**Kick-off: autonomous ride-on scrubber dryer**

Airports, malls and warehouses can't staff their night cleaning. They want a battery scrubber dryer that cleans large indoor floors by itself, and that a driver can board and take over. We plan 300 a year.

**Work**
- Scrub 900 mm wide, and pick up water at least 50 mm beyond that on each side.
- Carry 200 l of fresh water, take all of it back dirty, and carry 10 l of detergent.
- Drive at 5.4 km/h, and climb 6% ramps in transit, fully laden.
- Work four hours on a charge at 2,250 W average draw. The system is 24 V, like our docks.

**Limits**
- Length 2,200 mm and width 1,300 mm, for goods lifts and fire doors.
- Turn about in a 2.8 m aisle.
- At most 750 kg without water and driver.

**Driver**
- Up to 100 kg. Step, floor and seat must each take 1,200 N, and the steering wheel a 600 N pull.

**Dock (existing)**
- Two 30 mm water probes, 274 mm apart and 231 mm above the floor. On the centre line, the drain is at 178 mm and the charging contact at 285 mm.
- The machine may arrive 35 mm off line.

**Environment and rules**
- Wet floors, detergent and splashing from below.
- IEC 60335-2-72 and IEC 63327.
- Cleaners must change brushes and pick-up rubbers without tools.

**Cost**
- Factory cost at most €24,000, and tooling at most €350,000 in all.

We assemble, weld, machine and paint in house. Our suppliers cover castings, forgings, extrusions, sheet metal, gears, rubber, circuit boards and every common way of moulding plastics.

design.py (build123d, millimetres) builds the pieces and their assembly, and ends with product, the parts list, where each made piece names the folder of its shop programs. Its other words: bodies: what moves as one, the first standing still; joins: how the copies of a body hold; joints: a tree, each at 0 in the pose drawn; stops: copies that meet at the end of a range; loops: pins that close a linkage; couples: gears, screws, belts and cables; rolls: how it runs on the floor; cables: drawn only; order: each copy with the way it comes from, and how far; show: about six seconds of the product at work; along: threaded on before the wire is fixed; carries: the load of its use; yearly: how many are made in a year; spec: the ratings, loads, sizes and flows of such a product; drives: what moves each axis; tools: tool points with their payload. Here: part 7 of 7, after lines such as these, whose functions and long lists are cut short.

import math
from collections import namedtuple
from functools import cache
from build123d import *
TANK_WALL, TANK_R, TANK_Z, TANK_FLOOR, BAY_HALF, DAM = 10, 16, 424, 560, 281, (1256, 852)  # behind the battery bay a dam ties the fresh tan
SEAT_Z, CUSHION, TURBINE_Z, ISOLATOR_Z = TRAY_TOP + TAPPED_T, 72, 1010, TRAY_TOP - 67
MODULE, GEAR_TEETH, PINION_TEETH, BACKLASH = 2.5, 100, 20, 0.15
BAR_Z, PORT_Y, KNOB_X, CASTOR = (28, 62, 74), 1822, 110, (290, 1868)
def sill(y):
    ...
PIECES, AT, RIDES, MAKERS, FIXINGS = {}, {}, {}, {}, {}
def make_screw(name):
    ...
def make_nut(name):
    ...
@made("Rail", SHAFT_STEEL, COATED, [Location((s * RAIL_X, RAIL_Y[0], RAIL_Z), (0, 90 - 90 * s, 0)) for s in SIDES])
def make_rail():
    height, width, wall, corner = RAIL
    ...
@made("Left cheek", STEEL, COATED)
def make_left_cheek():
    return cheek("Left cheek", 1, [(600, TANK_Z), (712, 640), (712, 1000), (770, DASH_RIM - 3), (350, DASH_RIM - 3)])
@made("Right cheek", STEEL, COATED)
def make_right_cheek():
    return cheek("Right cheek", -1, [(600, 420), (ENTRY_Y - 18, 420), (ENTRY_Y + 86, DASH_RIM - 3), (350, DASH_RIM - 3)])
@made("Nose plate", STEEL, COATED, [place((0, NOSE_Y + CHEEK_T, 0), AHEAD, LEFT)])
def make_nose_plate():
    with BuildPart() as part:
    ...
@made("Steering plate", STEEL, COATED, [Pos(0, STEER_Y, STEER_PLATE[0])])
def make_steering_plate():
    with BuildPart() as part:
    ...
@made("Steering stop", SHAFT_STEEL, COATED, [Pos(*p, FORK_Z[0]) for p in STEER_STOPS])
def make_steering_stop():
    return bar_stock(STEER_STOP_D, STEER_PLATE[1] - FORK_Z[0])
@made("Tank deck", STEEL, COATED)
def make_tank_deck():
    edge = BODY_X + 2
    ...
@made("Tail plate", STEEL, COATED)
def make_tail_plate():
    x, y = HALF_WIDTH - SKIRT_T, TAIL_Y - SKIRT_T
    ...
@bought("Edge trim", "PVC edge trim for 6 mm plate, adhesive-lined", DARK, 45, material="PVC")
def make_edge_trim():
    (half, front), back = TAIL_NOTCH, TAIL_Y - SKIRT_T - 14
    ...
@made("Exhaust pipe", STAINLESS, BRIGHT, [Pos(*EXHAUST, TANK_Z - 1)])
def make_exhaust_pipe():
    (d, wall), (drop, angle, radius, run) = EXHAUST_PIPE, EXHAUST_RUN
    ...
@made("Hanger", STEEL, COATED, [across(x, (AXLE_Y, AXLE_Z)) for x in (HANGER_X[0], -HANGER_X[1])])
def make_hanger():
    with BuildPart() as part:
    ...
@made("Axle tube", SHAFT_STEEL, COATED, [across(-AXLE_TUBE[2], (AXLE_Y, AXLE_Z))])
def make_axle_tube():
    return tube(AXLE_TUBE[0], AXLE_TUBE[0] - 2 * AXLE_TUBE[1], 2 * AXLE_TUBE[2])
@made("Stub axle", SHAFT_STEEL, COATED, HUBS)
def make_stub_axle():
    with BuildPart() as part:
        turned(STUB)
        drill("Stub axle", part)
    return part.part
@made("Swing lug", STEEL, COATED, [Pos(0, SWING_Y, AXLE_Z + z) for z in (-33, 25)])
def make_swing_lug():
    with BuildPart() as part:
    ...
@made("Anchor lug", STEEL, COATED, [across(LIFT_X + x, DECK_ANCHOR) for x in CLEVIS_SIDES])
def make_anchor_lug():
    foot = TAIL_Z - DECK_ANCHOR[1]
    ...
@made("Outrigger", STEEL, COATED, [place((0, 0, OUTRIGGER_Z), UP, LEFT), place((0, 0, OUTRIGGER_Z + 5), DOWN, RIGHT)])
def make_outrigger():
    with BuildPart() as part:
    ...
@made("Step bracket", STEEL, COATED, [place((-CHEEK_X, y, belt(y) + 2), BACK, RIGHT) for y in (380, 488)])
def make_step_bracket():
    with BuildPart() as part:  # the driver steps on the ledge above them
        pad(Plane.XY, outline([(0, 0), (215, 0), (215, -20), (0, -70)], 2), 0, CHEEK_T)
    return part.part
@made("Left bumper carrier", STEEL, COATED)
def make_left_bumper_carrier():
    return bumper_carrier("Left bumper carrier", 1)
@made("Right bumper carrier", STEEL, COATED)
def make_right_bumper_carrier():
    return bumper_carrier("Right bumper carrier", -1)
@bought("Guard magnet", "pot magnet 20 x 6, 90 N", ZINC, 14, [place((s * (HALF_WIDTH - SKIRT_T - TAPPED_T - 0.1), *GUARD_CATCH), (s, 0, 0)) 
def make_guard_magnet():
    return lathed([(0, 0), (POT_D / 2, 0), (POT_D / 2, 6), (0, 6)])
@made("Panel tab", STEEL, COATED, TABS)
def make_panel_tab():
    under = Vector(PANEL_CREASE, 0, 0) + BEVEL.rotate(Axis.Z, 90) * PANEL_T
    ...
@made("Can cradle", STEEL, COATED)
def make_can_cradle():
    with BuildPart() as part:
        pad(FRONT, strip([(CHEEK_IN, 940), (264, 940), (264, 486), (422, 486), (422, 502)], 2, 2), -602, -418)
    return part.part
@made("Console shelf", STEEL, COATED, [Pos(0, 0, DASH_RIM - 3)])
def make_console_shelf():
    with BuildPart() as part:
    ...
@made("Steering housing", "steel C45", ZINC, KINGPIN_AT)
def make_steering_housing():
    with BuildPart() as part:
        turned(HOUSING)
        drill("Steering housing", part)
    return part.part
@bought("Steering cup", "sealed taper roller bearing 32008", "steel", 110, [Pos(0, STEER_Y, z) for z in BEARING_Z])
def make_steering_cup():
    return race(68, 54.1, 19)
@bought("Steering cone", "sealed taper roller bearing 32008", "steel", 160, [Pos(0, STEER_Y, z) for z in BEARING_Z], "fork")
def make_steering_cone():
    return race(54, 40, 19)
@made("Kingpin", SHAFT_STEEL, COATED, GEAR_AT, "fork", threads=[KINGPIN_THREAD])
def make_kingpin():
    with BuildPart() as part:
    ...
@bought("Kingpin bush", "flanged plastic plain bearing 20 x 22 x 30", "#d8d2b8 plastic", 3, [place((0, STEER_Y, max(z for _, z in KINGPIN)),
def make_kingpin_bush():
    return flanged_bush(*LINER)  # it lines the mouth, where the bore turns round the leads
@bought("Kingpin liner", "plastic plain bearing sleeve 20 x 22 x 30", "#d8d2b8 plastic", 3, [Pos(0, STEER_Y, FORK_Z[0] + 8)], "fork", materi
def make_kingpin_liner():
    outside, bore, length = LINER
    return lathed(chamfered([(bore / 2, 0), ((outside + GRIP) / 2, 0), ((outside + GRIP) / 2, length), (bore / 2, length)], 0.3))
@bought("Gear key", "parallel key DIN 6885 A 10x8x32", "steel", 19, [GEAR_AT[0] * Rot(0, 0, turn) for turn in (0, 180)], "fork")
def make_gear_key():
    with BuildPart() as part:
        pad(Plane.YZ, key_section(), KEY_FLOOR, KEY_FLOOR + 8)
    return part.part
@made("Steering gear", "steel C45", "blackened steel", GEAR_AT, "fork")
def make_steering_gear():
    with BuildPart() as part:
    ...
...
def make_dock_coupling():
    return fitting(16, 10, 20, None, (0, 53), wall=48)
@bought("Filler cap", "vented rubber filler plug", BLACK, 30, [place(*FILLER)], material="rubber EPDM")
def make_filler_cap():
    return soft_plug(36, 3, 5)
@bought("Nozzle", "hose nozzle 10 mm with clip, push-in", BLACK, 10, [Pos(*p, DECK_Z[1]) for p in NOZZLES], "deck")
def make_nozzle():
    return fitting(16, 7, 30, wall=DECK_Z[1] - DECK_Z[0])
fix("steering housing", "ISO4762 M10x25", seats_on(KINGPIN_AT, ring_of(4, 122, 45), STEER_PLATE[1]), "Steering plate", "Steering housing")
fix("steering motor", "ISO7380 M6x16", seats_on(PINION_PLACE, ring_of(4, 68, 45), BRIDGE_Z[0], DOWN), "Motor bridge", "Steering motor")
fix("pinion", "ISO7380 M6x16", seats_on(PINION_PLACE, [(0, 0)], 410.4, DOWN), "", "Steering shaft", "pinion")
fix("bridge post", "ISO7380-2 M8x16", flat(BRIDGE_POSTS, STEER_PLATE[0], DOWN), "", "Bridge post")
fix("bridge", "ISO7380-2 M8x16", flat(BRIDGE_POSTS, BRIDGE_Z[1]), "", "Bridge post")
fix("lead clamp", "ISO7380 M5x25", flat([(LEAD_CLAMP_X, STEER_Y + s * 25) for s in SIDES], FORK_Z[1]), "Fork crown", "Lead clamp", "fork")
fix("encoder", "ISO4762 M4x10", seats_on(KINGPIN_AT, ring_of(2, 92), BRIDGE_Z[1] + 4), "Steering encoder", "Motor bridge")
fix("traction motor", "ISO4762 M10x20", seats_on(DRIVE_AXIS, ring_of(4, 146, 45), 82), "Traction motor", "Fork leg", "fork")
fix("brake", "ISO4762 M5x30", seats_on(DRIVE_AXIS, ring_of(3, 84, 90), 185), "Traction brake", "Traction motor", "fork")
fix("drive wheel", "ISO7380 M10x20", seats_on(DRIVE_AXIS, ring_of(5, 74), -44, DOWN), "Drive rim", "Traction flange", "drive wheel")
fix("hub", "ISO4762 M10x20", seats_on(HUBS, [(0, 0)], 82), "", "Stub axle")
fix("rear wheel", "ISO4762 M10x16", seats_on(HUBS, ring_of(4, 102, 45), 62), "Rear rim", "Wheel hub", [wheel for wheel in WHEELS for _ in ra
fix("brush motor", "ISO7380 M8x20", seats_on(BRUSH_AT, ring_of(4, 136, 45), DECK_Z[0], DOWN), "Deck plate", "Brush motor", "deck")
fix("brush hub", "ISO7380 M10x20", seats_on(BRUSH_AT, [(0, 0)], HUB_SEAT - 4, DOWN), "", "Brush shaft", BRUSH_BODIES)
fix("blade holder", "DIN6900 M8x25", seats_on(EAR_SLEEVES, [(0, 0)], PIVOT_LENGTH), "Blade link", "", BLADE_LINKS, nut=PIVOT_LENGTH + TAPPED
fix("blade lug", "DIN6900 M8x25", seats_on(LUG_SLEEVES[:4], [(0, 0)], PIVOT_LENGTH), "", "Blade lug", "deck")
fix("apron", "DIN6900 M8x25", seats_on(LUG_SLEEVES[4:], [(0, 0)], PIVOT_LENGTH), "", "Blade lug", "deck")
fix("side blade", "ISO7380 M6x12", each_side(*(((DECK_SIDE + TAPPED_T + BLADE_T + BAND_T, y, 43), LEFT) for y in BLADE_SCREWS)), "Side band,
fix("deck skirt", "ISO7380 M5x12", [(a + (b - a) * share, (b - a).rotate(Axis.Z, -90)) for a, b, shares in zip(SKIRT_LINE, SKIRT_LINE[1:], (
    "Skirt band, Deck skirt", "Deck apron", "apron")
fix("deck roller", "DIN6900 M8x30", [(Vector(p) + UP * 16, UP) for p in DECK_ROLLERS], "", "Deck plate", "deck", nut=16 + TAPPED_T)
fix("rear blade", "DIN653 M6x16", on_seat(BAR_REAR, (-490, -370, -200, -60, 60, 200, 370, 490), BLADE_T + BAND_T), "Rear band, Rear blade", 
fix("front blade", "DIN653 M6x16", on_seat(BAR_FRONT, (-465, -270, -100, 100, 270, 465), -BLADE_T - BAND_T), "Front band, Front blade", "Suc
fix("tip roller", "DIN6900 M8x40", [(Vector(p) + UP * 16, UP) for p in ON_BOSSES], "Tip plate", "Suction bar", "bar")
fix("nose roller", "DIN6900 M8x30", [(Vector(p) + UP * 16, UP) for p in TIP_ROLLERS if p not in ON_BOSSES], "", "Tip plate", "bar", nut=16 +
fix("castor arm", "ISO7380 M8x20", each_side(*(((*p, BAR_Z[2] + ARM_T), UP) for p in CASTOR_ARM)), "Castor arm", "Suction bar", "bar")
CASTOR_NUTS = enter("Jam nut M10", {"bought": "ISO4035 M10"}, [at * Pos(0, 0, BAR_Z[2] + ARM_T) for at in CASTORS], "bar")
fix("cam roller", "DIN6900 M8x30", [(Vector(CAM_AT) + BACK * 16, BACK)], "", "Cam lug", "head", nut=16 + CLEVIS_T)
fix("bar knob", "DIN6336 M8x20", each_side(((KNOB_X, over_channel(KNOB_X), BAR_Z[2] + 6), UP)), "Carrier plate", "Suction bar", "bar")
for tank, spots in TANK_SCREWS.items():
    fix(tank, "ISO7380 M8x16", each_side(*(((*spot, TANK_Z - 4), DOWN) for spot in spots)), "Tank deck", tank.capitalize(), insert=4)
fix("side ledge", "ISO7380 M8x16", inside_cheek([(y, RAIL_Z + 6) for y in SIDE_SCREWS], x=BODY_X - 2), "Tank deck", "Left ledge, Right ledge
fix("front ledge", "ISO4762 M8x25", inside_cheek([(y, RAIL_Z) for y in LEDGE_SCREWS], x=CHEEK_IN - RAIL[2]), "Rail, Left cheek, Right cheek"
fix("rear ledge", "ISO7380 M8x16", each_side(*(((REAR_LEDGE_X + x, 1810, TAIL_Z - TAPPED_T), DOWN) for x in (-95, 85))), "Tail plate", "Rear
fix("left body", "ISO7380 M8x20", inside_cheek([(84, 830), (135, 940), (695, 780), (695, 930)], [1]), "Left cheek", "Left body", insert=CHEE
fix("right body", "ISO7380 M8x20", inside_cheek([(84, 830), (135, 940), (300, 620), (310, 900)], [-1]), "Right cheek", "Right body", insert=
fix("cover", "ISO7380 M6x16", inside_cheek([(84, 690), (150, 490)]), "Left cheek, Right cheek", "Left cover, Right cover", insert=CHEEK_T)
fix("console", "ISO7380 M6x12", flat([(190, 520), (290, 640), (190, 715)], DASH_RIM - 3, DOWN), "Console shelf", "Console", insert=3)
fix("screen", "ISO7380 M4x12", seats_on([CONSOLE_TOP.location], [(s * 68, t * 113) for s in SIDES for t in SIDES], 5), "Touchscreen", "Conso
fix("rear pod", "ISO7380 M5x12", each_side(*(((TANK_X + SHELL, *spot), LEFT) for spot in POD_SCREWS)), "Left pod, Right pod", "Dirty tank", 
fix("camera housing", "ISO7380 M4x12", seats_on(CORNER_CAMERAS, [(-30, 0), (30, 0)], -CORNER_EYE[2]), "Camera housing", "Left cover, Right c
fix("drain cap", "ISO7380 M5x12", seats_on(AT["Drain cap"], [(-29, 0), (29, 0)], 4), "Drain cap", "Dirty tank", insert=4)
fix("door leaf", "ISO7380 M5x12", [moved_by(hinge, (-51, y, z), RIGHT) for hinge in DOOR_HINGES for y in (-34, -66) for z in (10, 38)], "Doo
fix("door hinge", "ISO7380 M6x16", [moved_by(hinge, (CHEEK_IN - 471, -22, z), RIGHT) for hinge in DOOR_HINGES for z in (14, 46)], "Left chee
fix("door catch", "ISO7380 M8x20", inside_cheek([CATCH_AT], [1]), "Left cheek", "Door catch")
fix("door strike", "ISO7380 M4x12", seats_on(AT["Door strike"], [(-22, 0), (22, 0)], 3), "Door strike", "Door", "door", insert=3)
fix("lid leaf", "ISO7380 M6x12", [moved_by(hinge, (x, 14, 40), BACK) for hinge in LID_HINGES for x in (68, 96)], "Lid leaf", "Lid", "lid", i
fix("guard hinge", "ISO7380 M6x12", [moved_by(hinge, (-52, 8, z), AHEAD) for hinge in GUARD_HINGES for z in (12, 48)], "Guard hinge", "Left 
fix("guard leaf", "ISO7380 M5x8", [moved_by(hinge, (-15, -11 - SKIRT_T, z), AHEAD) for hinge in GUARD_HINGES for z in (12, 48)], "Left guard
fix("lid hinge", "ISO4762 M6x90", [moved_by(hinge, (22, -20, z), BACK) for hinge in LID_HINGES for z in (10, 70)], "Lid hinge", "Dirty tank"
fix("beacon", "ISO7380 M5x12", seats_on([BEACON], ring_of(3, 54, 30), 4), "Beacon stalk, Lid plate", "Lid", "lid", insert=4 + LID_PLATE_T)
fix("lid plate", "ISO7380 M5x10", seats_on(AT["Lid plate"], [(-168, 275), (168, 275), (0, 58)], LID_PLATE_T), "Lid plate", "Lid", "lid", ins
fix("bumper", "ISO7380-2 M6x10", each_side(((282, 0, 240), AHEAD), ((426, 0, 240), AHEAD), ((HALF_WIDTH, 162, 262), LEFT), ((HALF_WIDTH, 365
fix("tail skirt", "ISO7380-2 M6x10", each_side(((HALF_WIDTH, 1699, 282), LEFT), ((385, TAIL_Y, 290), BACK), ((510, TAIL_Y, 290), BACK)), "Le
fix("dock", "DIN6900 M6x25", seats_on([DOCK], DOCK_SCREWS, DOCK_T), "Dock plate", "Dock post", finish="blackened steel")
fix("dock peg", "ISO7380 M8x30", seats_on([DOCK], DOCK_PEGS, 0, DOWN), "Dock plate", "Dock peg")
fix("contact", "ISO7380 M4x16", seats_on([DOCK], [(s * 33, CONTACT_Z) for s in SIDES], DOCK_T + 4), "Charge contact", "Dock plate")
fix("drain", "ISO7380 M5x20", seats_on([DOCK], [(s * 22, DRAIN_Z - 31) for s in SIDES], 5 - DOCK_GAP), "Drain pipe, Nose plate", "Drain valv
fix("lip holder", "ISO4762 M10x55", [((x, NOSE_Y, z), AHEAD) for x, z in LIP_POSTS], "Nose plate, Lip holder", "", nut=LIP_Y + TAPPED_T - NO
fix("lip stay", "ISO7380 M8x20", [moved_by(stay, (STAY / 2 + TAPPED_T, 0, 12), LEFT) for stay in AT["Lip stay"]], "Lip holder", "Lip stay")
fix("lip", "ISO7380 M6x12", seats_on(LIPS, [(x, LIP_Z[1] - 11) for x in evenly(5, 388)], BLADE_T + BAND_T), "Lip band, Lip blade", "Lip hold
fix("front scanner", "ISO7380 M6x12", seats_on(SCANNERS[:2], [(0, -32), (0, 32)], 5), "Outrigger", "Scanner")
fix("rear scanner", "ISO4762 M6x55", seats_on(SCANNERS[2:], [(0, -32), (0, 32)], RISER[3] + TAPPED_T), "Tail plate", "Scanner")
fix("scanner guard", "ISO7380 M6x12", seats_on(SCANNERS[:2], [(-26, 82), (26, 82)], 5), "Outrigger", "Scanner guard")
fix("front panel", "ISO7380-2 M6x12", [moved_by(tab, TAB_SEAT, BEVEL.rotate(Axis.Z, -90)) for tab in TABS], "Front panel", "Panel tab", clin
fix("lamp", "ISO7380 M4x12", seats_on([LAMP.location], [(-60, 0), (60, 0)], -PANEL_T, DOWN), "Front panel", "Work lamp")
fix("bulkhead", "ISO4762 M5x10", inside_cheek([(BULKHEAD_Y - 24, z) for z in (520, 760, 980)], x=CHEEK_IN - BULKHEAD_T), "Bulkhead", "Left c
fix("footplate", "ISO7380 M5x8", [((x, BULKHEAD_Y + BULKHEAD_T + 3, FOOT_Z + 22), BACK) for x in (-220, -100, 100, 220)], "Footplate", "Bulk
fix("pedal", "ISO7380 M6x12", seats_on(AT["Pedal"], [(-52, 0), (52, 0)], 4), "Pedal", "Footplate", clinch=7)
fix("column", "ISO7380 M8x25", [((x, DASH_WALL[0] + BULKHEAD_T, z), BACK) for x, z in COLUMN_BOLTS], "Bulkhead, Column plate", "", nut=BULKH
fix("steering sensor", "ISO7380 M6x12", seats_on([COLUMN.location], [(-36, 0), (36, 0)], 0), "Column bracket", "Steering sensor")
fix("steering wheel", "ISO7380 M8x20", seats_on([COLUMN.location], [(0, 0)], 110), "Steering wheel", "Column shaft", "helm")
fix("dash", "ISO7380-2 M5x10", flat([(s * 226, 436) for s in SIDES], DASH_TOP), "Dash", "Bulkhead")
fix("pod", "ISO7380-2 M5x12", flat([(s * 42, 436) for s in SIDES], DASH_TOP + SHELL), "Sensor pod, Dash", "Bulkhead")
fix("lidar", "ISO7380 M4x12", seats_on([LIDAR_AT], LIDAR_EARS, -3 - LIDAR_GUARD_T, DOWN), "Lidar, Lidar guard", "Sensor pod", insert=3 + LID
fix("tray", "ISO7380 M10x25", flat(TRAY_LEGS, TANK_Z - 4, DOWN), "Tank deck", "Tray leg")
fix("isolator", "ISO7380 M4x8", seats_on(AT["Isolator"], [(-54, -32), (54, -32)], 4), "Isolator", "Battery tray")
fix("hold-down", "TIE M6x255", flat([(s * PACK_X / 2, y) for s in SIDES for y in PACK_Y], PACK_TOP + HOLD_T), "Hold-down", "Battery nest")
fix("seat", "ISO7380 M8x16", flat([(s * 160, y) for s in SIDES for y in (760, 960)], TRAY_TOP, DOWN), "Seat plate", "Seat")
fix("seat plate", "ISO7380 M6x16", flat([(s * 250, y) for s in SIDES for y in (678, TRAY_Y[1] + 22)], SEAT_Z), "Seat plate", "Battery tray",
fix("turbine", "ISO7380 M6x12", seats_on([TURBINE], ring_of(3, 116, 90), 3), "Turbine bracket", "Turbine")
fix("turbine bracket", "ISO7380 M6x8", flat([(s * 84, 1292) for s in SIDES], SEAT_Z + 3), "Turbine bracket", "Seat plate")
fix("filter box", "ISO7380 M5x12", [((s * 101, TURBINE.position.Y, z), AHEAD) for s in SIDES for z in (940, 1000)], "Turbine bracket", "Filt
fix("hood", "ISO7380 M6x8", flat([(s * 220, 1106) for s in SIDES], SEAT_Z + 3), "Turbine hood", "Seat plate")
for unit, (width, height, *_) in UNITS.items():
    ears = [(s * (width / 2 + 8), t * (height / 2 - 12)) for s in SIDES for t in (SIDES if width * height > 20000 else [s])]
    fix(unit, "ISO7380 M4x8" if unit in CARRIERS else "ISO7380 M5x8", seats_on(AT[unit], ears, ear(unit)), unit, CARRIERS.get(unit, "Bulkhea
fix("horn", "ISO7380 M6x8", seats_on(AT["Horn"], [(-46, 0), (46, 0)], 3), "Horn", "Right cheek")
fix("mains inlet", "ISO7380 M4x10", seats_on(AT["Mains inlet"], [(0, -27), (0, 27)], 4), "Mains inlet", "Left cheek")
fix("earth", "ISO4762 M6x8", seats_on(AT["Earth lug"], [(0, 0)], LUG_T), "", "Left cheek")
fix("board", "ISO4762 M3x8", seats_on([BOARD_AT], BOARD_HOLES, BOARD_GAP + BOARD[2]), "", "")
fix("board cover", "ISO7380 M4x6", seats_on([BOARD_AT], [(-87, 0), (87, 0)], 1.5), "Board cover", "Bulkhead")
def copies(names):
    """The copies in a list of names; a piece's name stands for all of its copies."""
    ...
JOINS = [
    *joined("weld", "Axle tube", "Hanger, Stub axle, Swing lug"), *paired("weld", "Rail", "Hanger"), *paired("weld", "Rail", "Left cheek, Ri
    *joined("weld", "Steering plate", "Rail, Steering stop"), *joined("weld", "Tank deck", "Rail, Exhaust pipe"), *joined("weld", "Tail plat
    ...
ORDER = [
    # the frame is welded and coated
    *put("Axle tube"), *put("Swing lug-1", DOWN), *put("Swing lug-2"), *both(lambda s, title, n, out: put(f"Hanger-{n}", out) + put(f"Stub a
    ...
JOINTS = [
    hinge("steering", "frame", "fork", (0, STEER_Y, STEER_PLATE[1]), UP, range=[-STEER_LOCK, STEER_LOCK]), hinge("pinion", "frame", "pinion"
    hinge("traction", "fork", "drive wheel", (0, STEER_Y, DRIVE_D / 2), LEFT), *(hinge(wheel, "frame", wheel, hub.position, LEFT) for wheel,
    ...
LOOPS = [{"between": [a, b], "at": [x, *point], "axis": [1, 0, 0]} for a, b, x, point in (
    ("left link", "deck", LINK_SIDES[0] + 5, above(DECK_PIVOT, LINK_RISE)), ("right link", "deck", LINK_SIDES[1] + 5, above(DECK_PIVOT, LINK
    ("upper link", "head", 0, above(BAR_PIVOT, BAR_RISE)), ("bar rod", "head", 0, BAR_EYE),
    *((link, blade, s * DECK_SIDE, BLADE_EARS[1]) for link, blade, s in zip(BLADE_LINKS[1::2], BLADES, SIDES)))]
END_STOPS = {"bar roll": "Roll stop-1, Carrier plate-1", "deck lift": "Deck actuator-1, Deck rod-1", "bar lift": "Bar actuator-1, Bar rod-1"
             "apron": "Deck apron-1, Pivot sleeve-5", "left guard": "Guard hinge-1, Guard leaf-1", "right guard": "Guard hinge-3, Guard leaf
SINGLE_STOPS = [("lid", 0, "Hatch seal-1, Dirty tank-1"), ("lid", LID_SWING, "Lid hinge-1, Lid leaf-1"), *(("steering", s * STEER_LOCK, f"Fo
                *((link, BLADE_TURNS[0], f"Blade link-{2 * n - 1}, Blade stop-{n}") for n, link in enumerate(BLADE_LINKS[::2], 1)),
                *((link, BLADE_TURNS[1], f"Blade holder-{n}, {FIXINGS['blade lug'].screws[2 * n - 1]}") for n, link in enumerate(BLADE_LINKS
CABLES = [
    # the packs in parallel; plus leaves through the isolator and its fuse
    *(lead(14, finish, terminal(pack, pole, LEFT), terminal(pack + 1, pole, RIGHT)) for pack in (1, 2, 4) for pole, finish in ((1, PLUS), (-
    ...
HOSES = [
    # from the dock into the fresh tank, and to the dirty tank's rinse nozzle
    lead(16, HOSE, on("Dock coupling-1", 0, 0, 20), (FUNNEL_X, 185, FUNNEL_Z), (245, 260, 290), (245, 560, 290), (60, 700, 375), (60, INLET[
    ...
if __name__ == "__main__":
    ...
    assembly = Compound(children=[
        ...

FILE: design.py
        *[at * make_screw("Button screw M4x16") for at in AT["Button screw M4x16"]],  # Button screw M4x16
        *[at * make_screw("Button screw M5x20") for at in AT["Button screw M5x20"]],  # Button screw M5x20
        *[at * make_screw("Cap screw M10x55") for at in AT["Cap screw M10x55"]],  # Cap screw M10x55
        *[at * make_nut("Lock nut M10") for at in AT["Lock nut M10"]],  # Lock nut M10
        *[at * make_screw("Cap screw M6x55") for at in AT["Cap screw M6x55"]],  # Cap screw M6x55
        *[at * make_screw("Flange screw M6x12") for at in AT["Flange screw M6x12"]],  # Flange screw M6x12
        *[at * make_nut("Clinch nut M6") for at in AT["Clinch nut M6"]],  # Clinch nut M6
        *[at * make_screw("Cap screw M5x10") for at in AT["Cap screw M5x10"]],  # Cap screw M5x10
        *[at * make_screw("Button screw M8x25") for at in AT["Button screw M8x25"]],  # Button screw M8x25
        *[at * make_screw("Flange screw M5x10") for at in AT["Flange screw M5x10"]],  # Flange screw M5x10
        *[at * make_screw("Flange screw M5x12") for at in AT["Flange screw M5x12"]],  # Flange screw M5x12
        *[at * make_screw("Button screw M10x25") for at in AT["Button screw M10x25"]],  # Button screw M10x25
        *[at * make_screw("Button screw M4x8") for at in AT["Button screw M4x8"]],  # Button screw M4x8
        *[at * make_screw("Tie bolt M6x255") for at in AT["Tie bolt M6x255"]],  # Tie bolt M6x255
        *[at * make_screw("Button screw M6x8") for at in AT["Button screw M6x8"]],  # Button screw M6x8
        *[at * make_screw("Button screw M4x10") for at in AT["Button screw M4x10"]],  # Button screw M4x10
        AT["Cap screw M6x8"][0] * make_screw("Cap screw M6x8"),  # Cap screw M6x8-1
        *[at * make_screw("Cap screw M3x8") for at in AT["Cap screw M3x8"]],  # Cap screw M3x8
        *[at * make_screw("Button screw M4x6") for at in AT["Button screw M4x6"]],  # Button screw M4x6
    ])

product = {
    "name": "Autonomous ride-on scrubber dryer",
    "yearly": 300,
    "pieces": PIECES,
    "bodies": {body: [copy for copy in RIDES if RIDES[copy] == body] for body in dict.fromkeys(["frame", *RIDES.values()])},
    "joins": JOINS,
    "joints": JOINTS,
    "loops": LOOPS,
    "stops": [{"joint": joint["name"], "at": end, "between": copies(END_STOPS[joint["name"]])} for joint in JOINTS if joint["name"] in END_STOPS for end in joint["range"]]
    + [{"joint": joint, "at": end, "between": copies(pair)} for joint, end, pair in SINGLE_STOPS],
    "couples": [{"follows": "pinion", "drive": "steering", "ratio": -GEAR_TEETH / PINION_TEETH, "between": ["Pinion-1", "Steering gear-1"]}],
    "rolls": {"along": [0, -1, 0], "wheels": [["traction", "Drive tyre-1"], *map(list, zip(WHEELS, copies("Rear tyre")))], "driven_by": "traction"},
    "drives": [
        {"joint": "traction", "by": ["Traction motor-1", "Traction flange-1"], "rated": 115, "peak": 300, "speed": 614, "brake": True},
        {"joint": "steering", "by": ["Steering motor-1", "Steering shaft-1"], "rated": 80, "peak": 160, "speed": 60},
        *({"joint": brush, "by": [f"Brush motor-{n}", f"Brush shaft-{n}"], "rated": 27, "peak": 60, "speed": 1062} for n, brush in enumerate(BRUSH_BODIES, 1)),  # 177 rpm
        # the actuators have no brake: their screws lock themselves
        {"joint": "deck lift", "by": ["Deck actuator-1", "Deck rod-1"], "rated": 2000, "peak": 2600, "speed": 8, "brake": True},  # 18 mm/s at the deck
        {"joint": "bar lift", "by": ["Bar actuator-1", "Bar rod-1"], "rated": 750, "peak": 1000, "speed": 9, "brake": True},  # 20 mm/s at the bar
    ],
    "tools": [  # driver and water; the heads carry only the wet and dirt that cling to them
        {"on": "Seat-1", "at": [0, 850, SEAT_Z + CUSHION], "payload_kg": 100}, {"on": "Fresh tank-1", "at": [0, 1010, TANK_FLOOR], "payload_kg": 200},
        {"on": "Deck plate-1", "at": [0, 865, 0], "payload_kg": 3}, {"on": "Suction bar-1", "at": [0, PORT_Y, 0], "payload_kg": 1},
    ],
    # Power rail: 25.6 V from five 80 Ah packs through the isolator with its 250 A fuse, 70 mm2 and the 300 A contactor (90 A at work, 310 A for seconds with every drive at its peak)
    # to the fuse box, which feeds traction drive (180 A, 35 mm2), cleaning drive (125 A, 35 mm2) and steering drive (30 A).
    # Charging: 68 A from the charger or 80 A from the dock, each through its own relay in the charge selector, to the 100 A tap ahead of the contactor, so with the key off and the drives dead.
    # The dock's pilot or the charger's own 12 V closes the relay. The mains inlet has a 16 A fuse, and earths the frame.
    # Control rail: 25.6 V from the 20 A tap ahead of the contactor, through the key switch, to converter (10 A), safety controller (3 A) and cleaning board (5 A).
    # The converter gives 12 V 10 A and 5 V 5 A to computer, modem, touchscreen, cameras, lidar and level sensor.
    # Traction drive: motor (three phases), brake and shaft encoder. Steering drive: motor and absolute encoder. Cleaning drive: both brush motors, turbine with its vacuum sensor, both actuators.
    # Safety controller: both stop buttons, three scanners, pedal, direction switch, horn button, helm sensor, seat switch, the charger's interlock and the selector's state in; horn, contactor coil and the drives'
    # safe torque off (in the CAN cable) out. While the mains is plugged in or a charge relay is closed, it keeps the contactor open. It sounds the horn softly before a start and in reverse.
    # Cleaning board: pump, water valve, dosing pump, drain valve, lamp, beacon and status lights out; float switch and sonars in.
    # Computer: cameras, lidar, screen, modem with its antennas, the packs' CAN and the fresh tank's level.
    "cables": CABLES + HOSES,
    "order": ORDER,
    "show": [
        {"move": {"deck lift": DECK_STROKE[1], "bar lift": BAR_STROKE[1]}, "seconds": 1},
        {"move": {"deck lift": 0, "bar lift": 0}, "seconds": 1},
        {"move": {"traction": 360, "left brush": -720, "right brush": 720}, "seconds": 2, "steady": True},
        {"move": {"steering": 60, "helm": 180, "bar swing": 20, "left brush": -1080, "right brush": 1080}, "seconds": 1},
        {"move": {"steering": -40, "helm": -120, "bar swing": -14, "left brush": -1440, "right brush": 1440}, "seconds": 1},
    ],
    "carries": [{"on": ["Seat-1"], "newtons": 1200}, {"on": ["Footplate-1"], "newtons": 1200}, {"on": ["Fresh tank-1"], "newtons": 2000}, {"on": ["Dirty tank-1"], "newtons": 2000}],
    "spec": {"size": [1944, 1138, 1471], "grams": 670000, "volts": 24, "watts": 2250, "run_hours": 4,
             "loads": [{"on": "Front ledge-1", "newtons": 1200, "way": [0, 0, -1], "at": [-440, 437, round(sill(437))]},  # the driver's step
                       {"on": "Steering wheel-1", "newtons": 600, "way": [0, 1, 0]}]},  # and his pull on the wheel
}
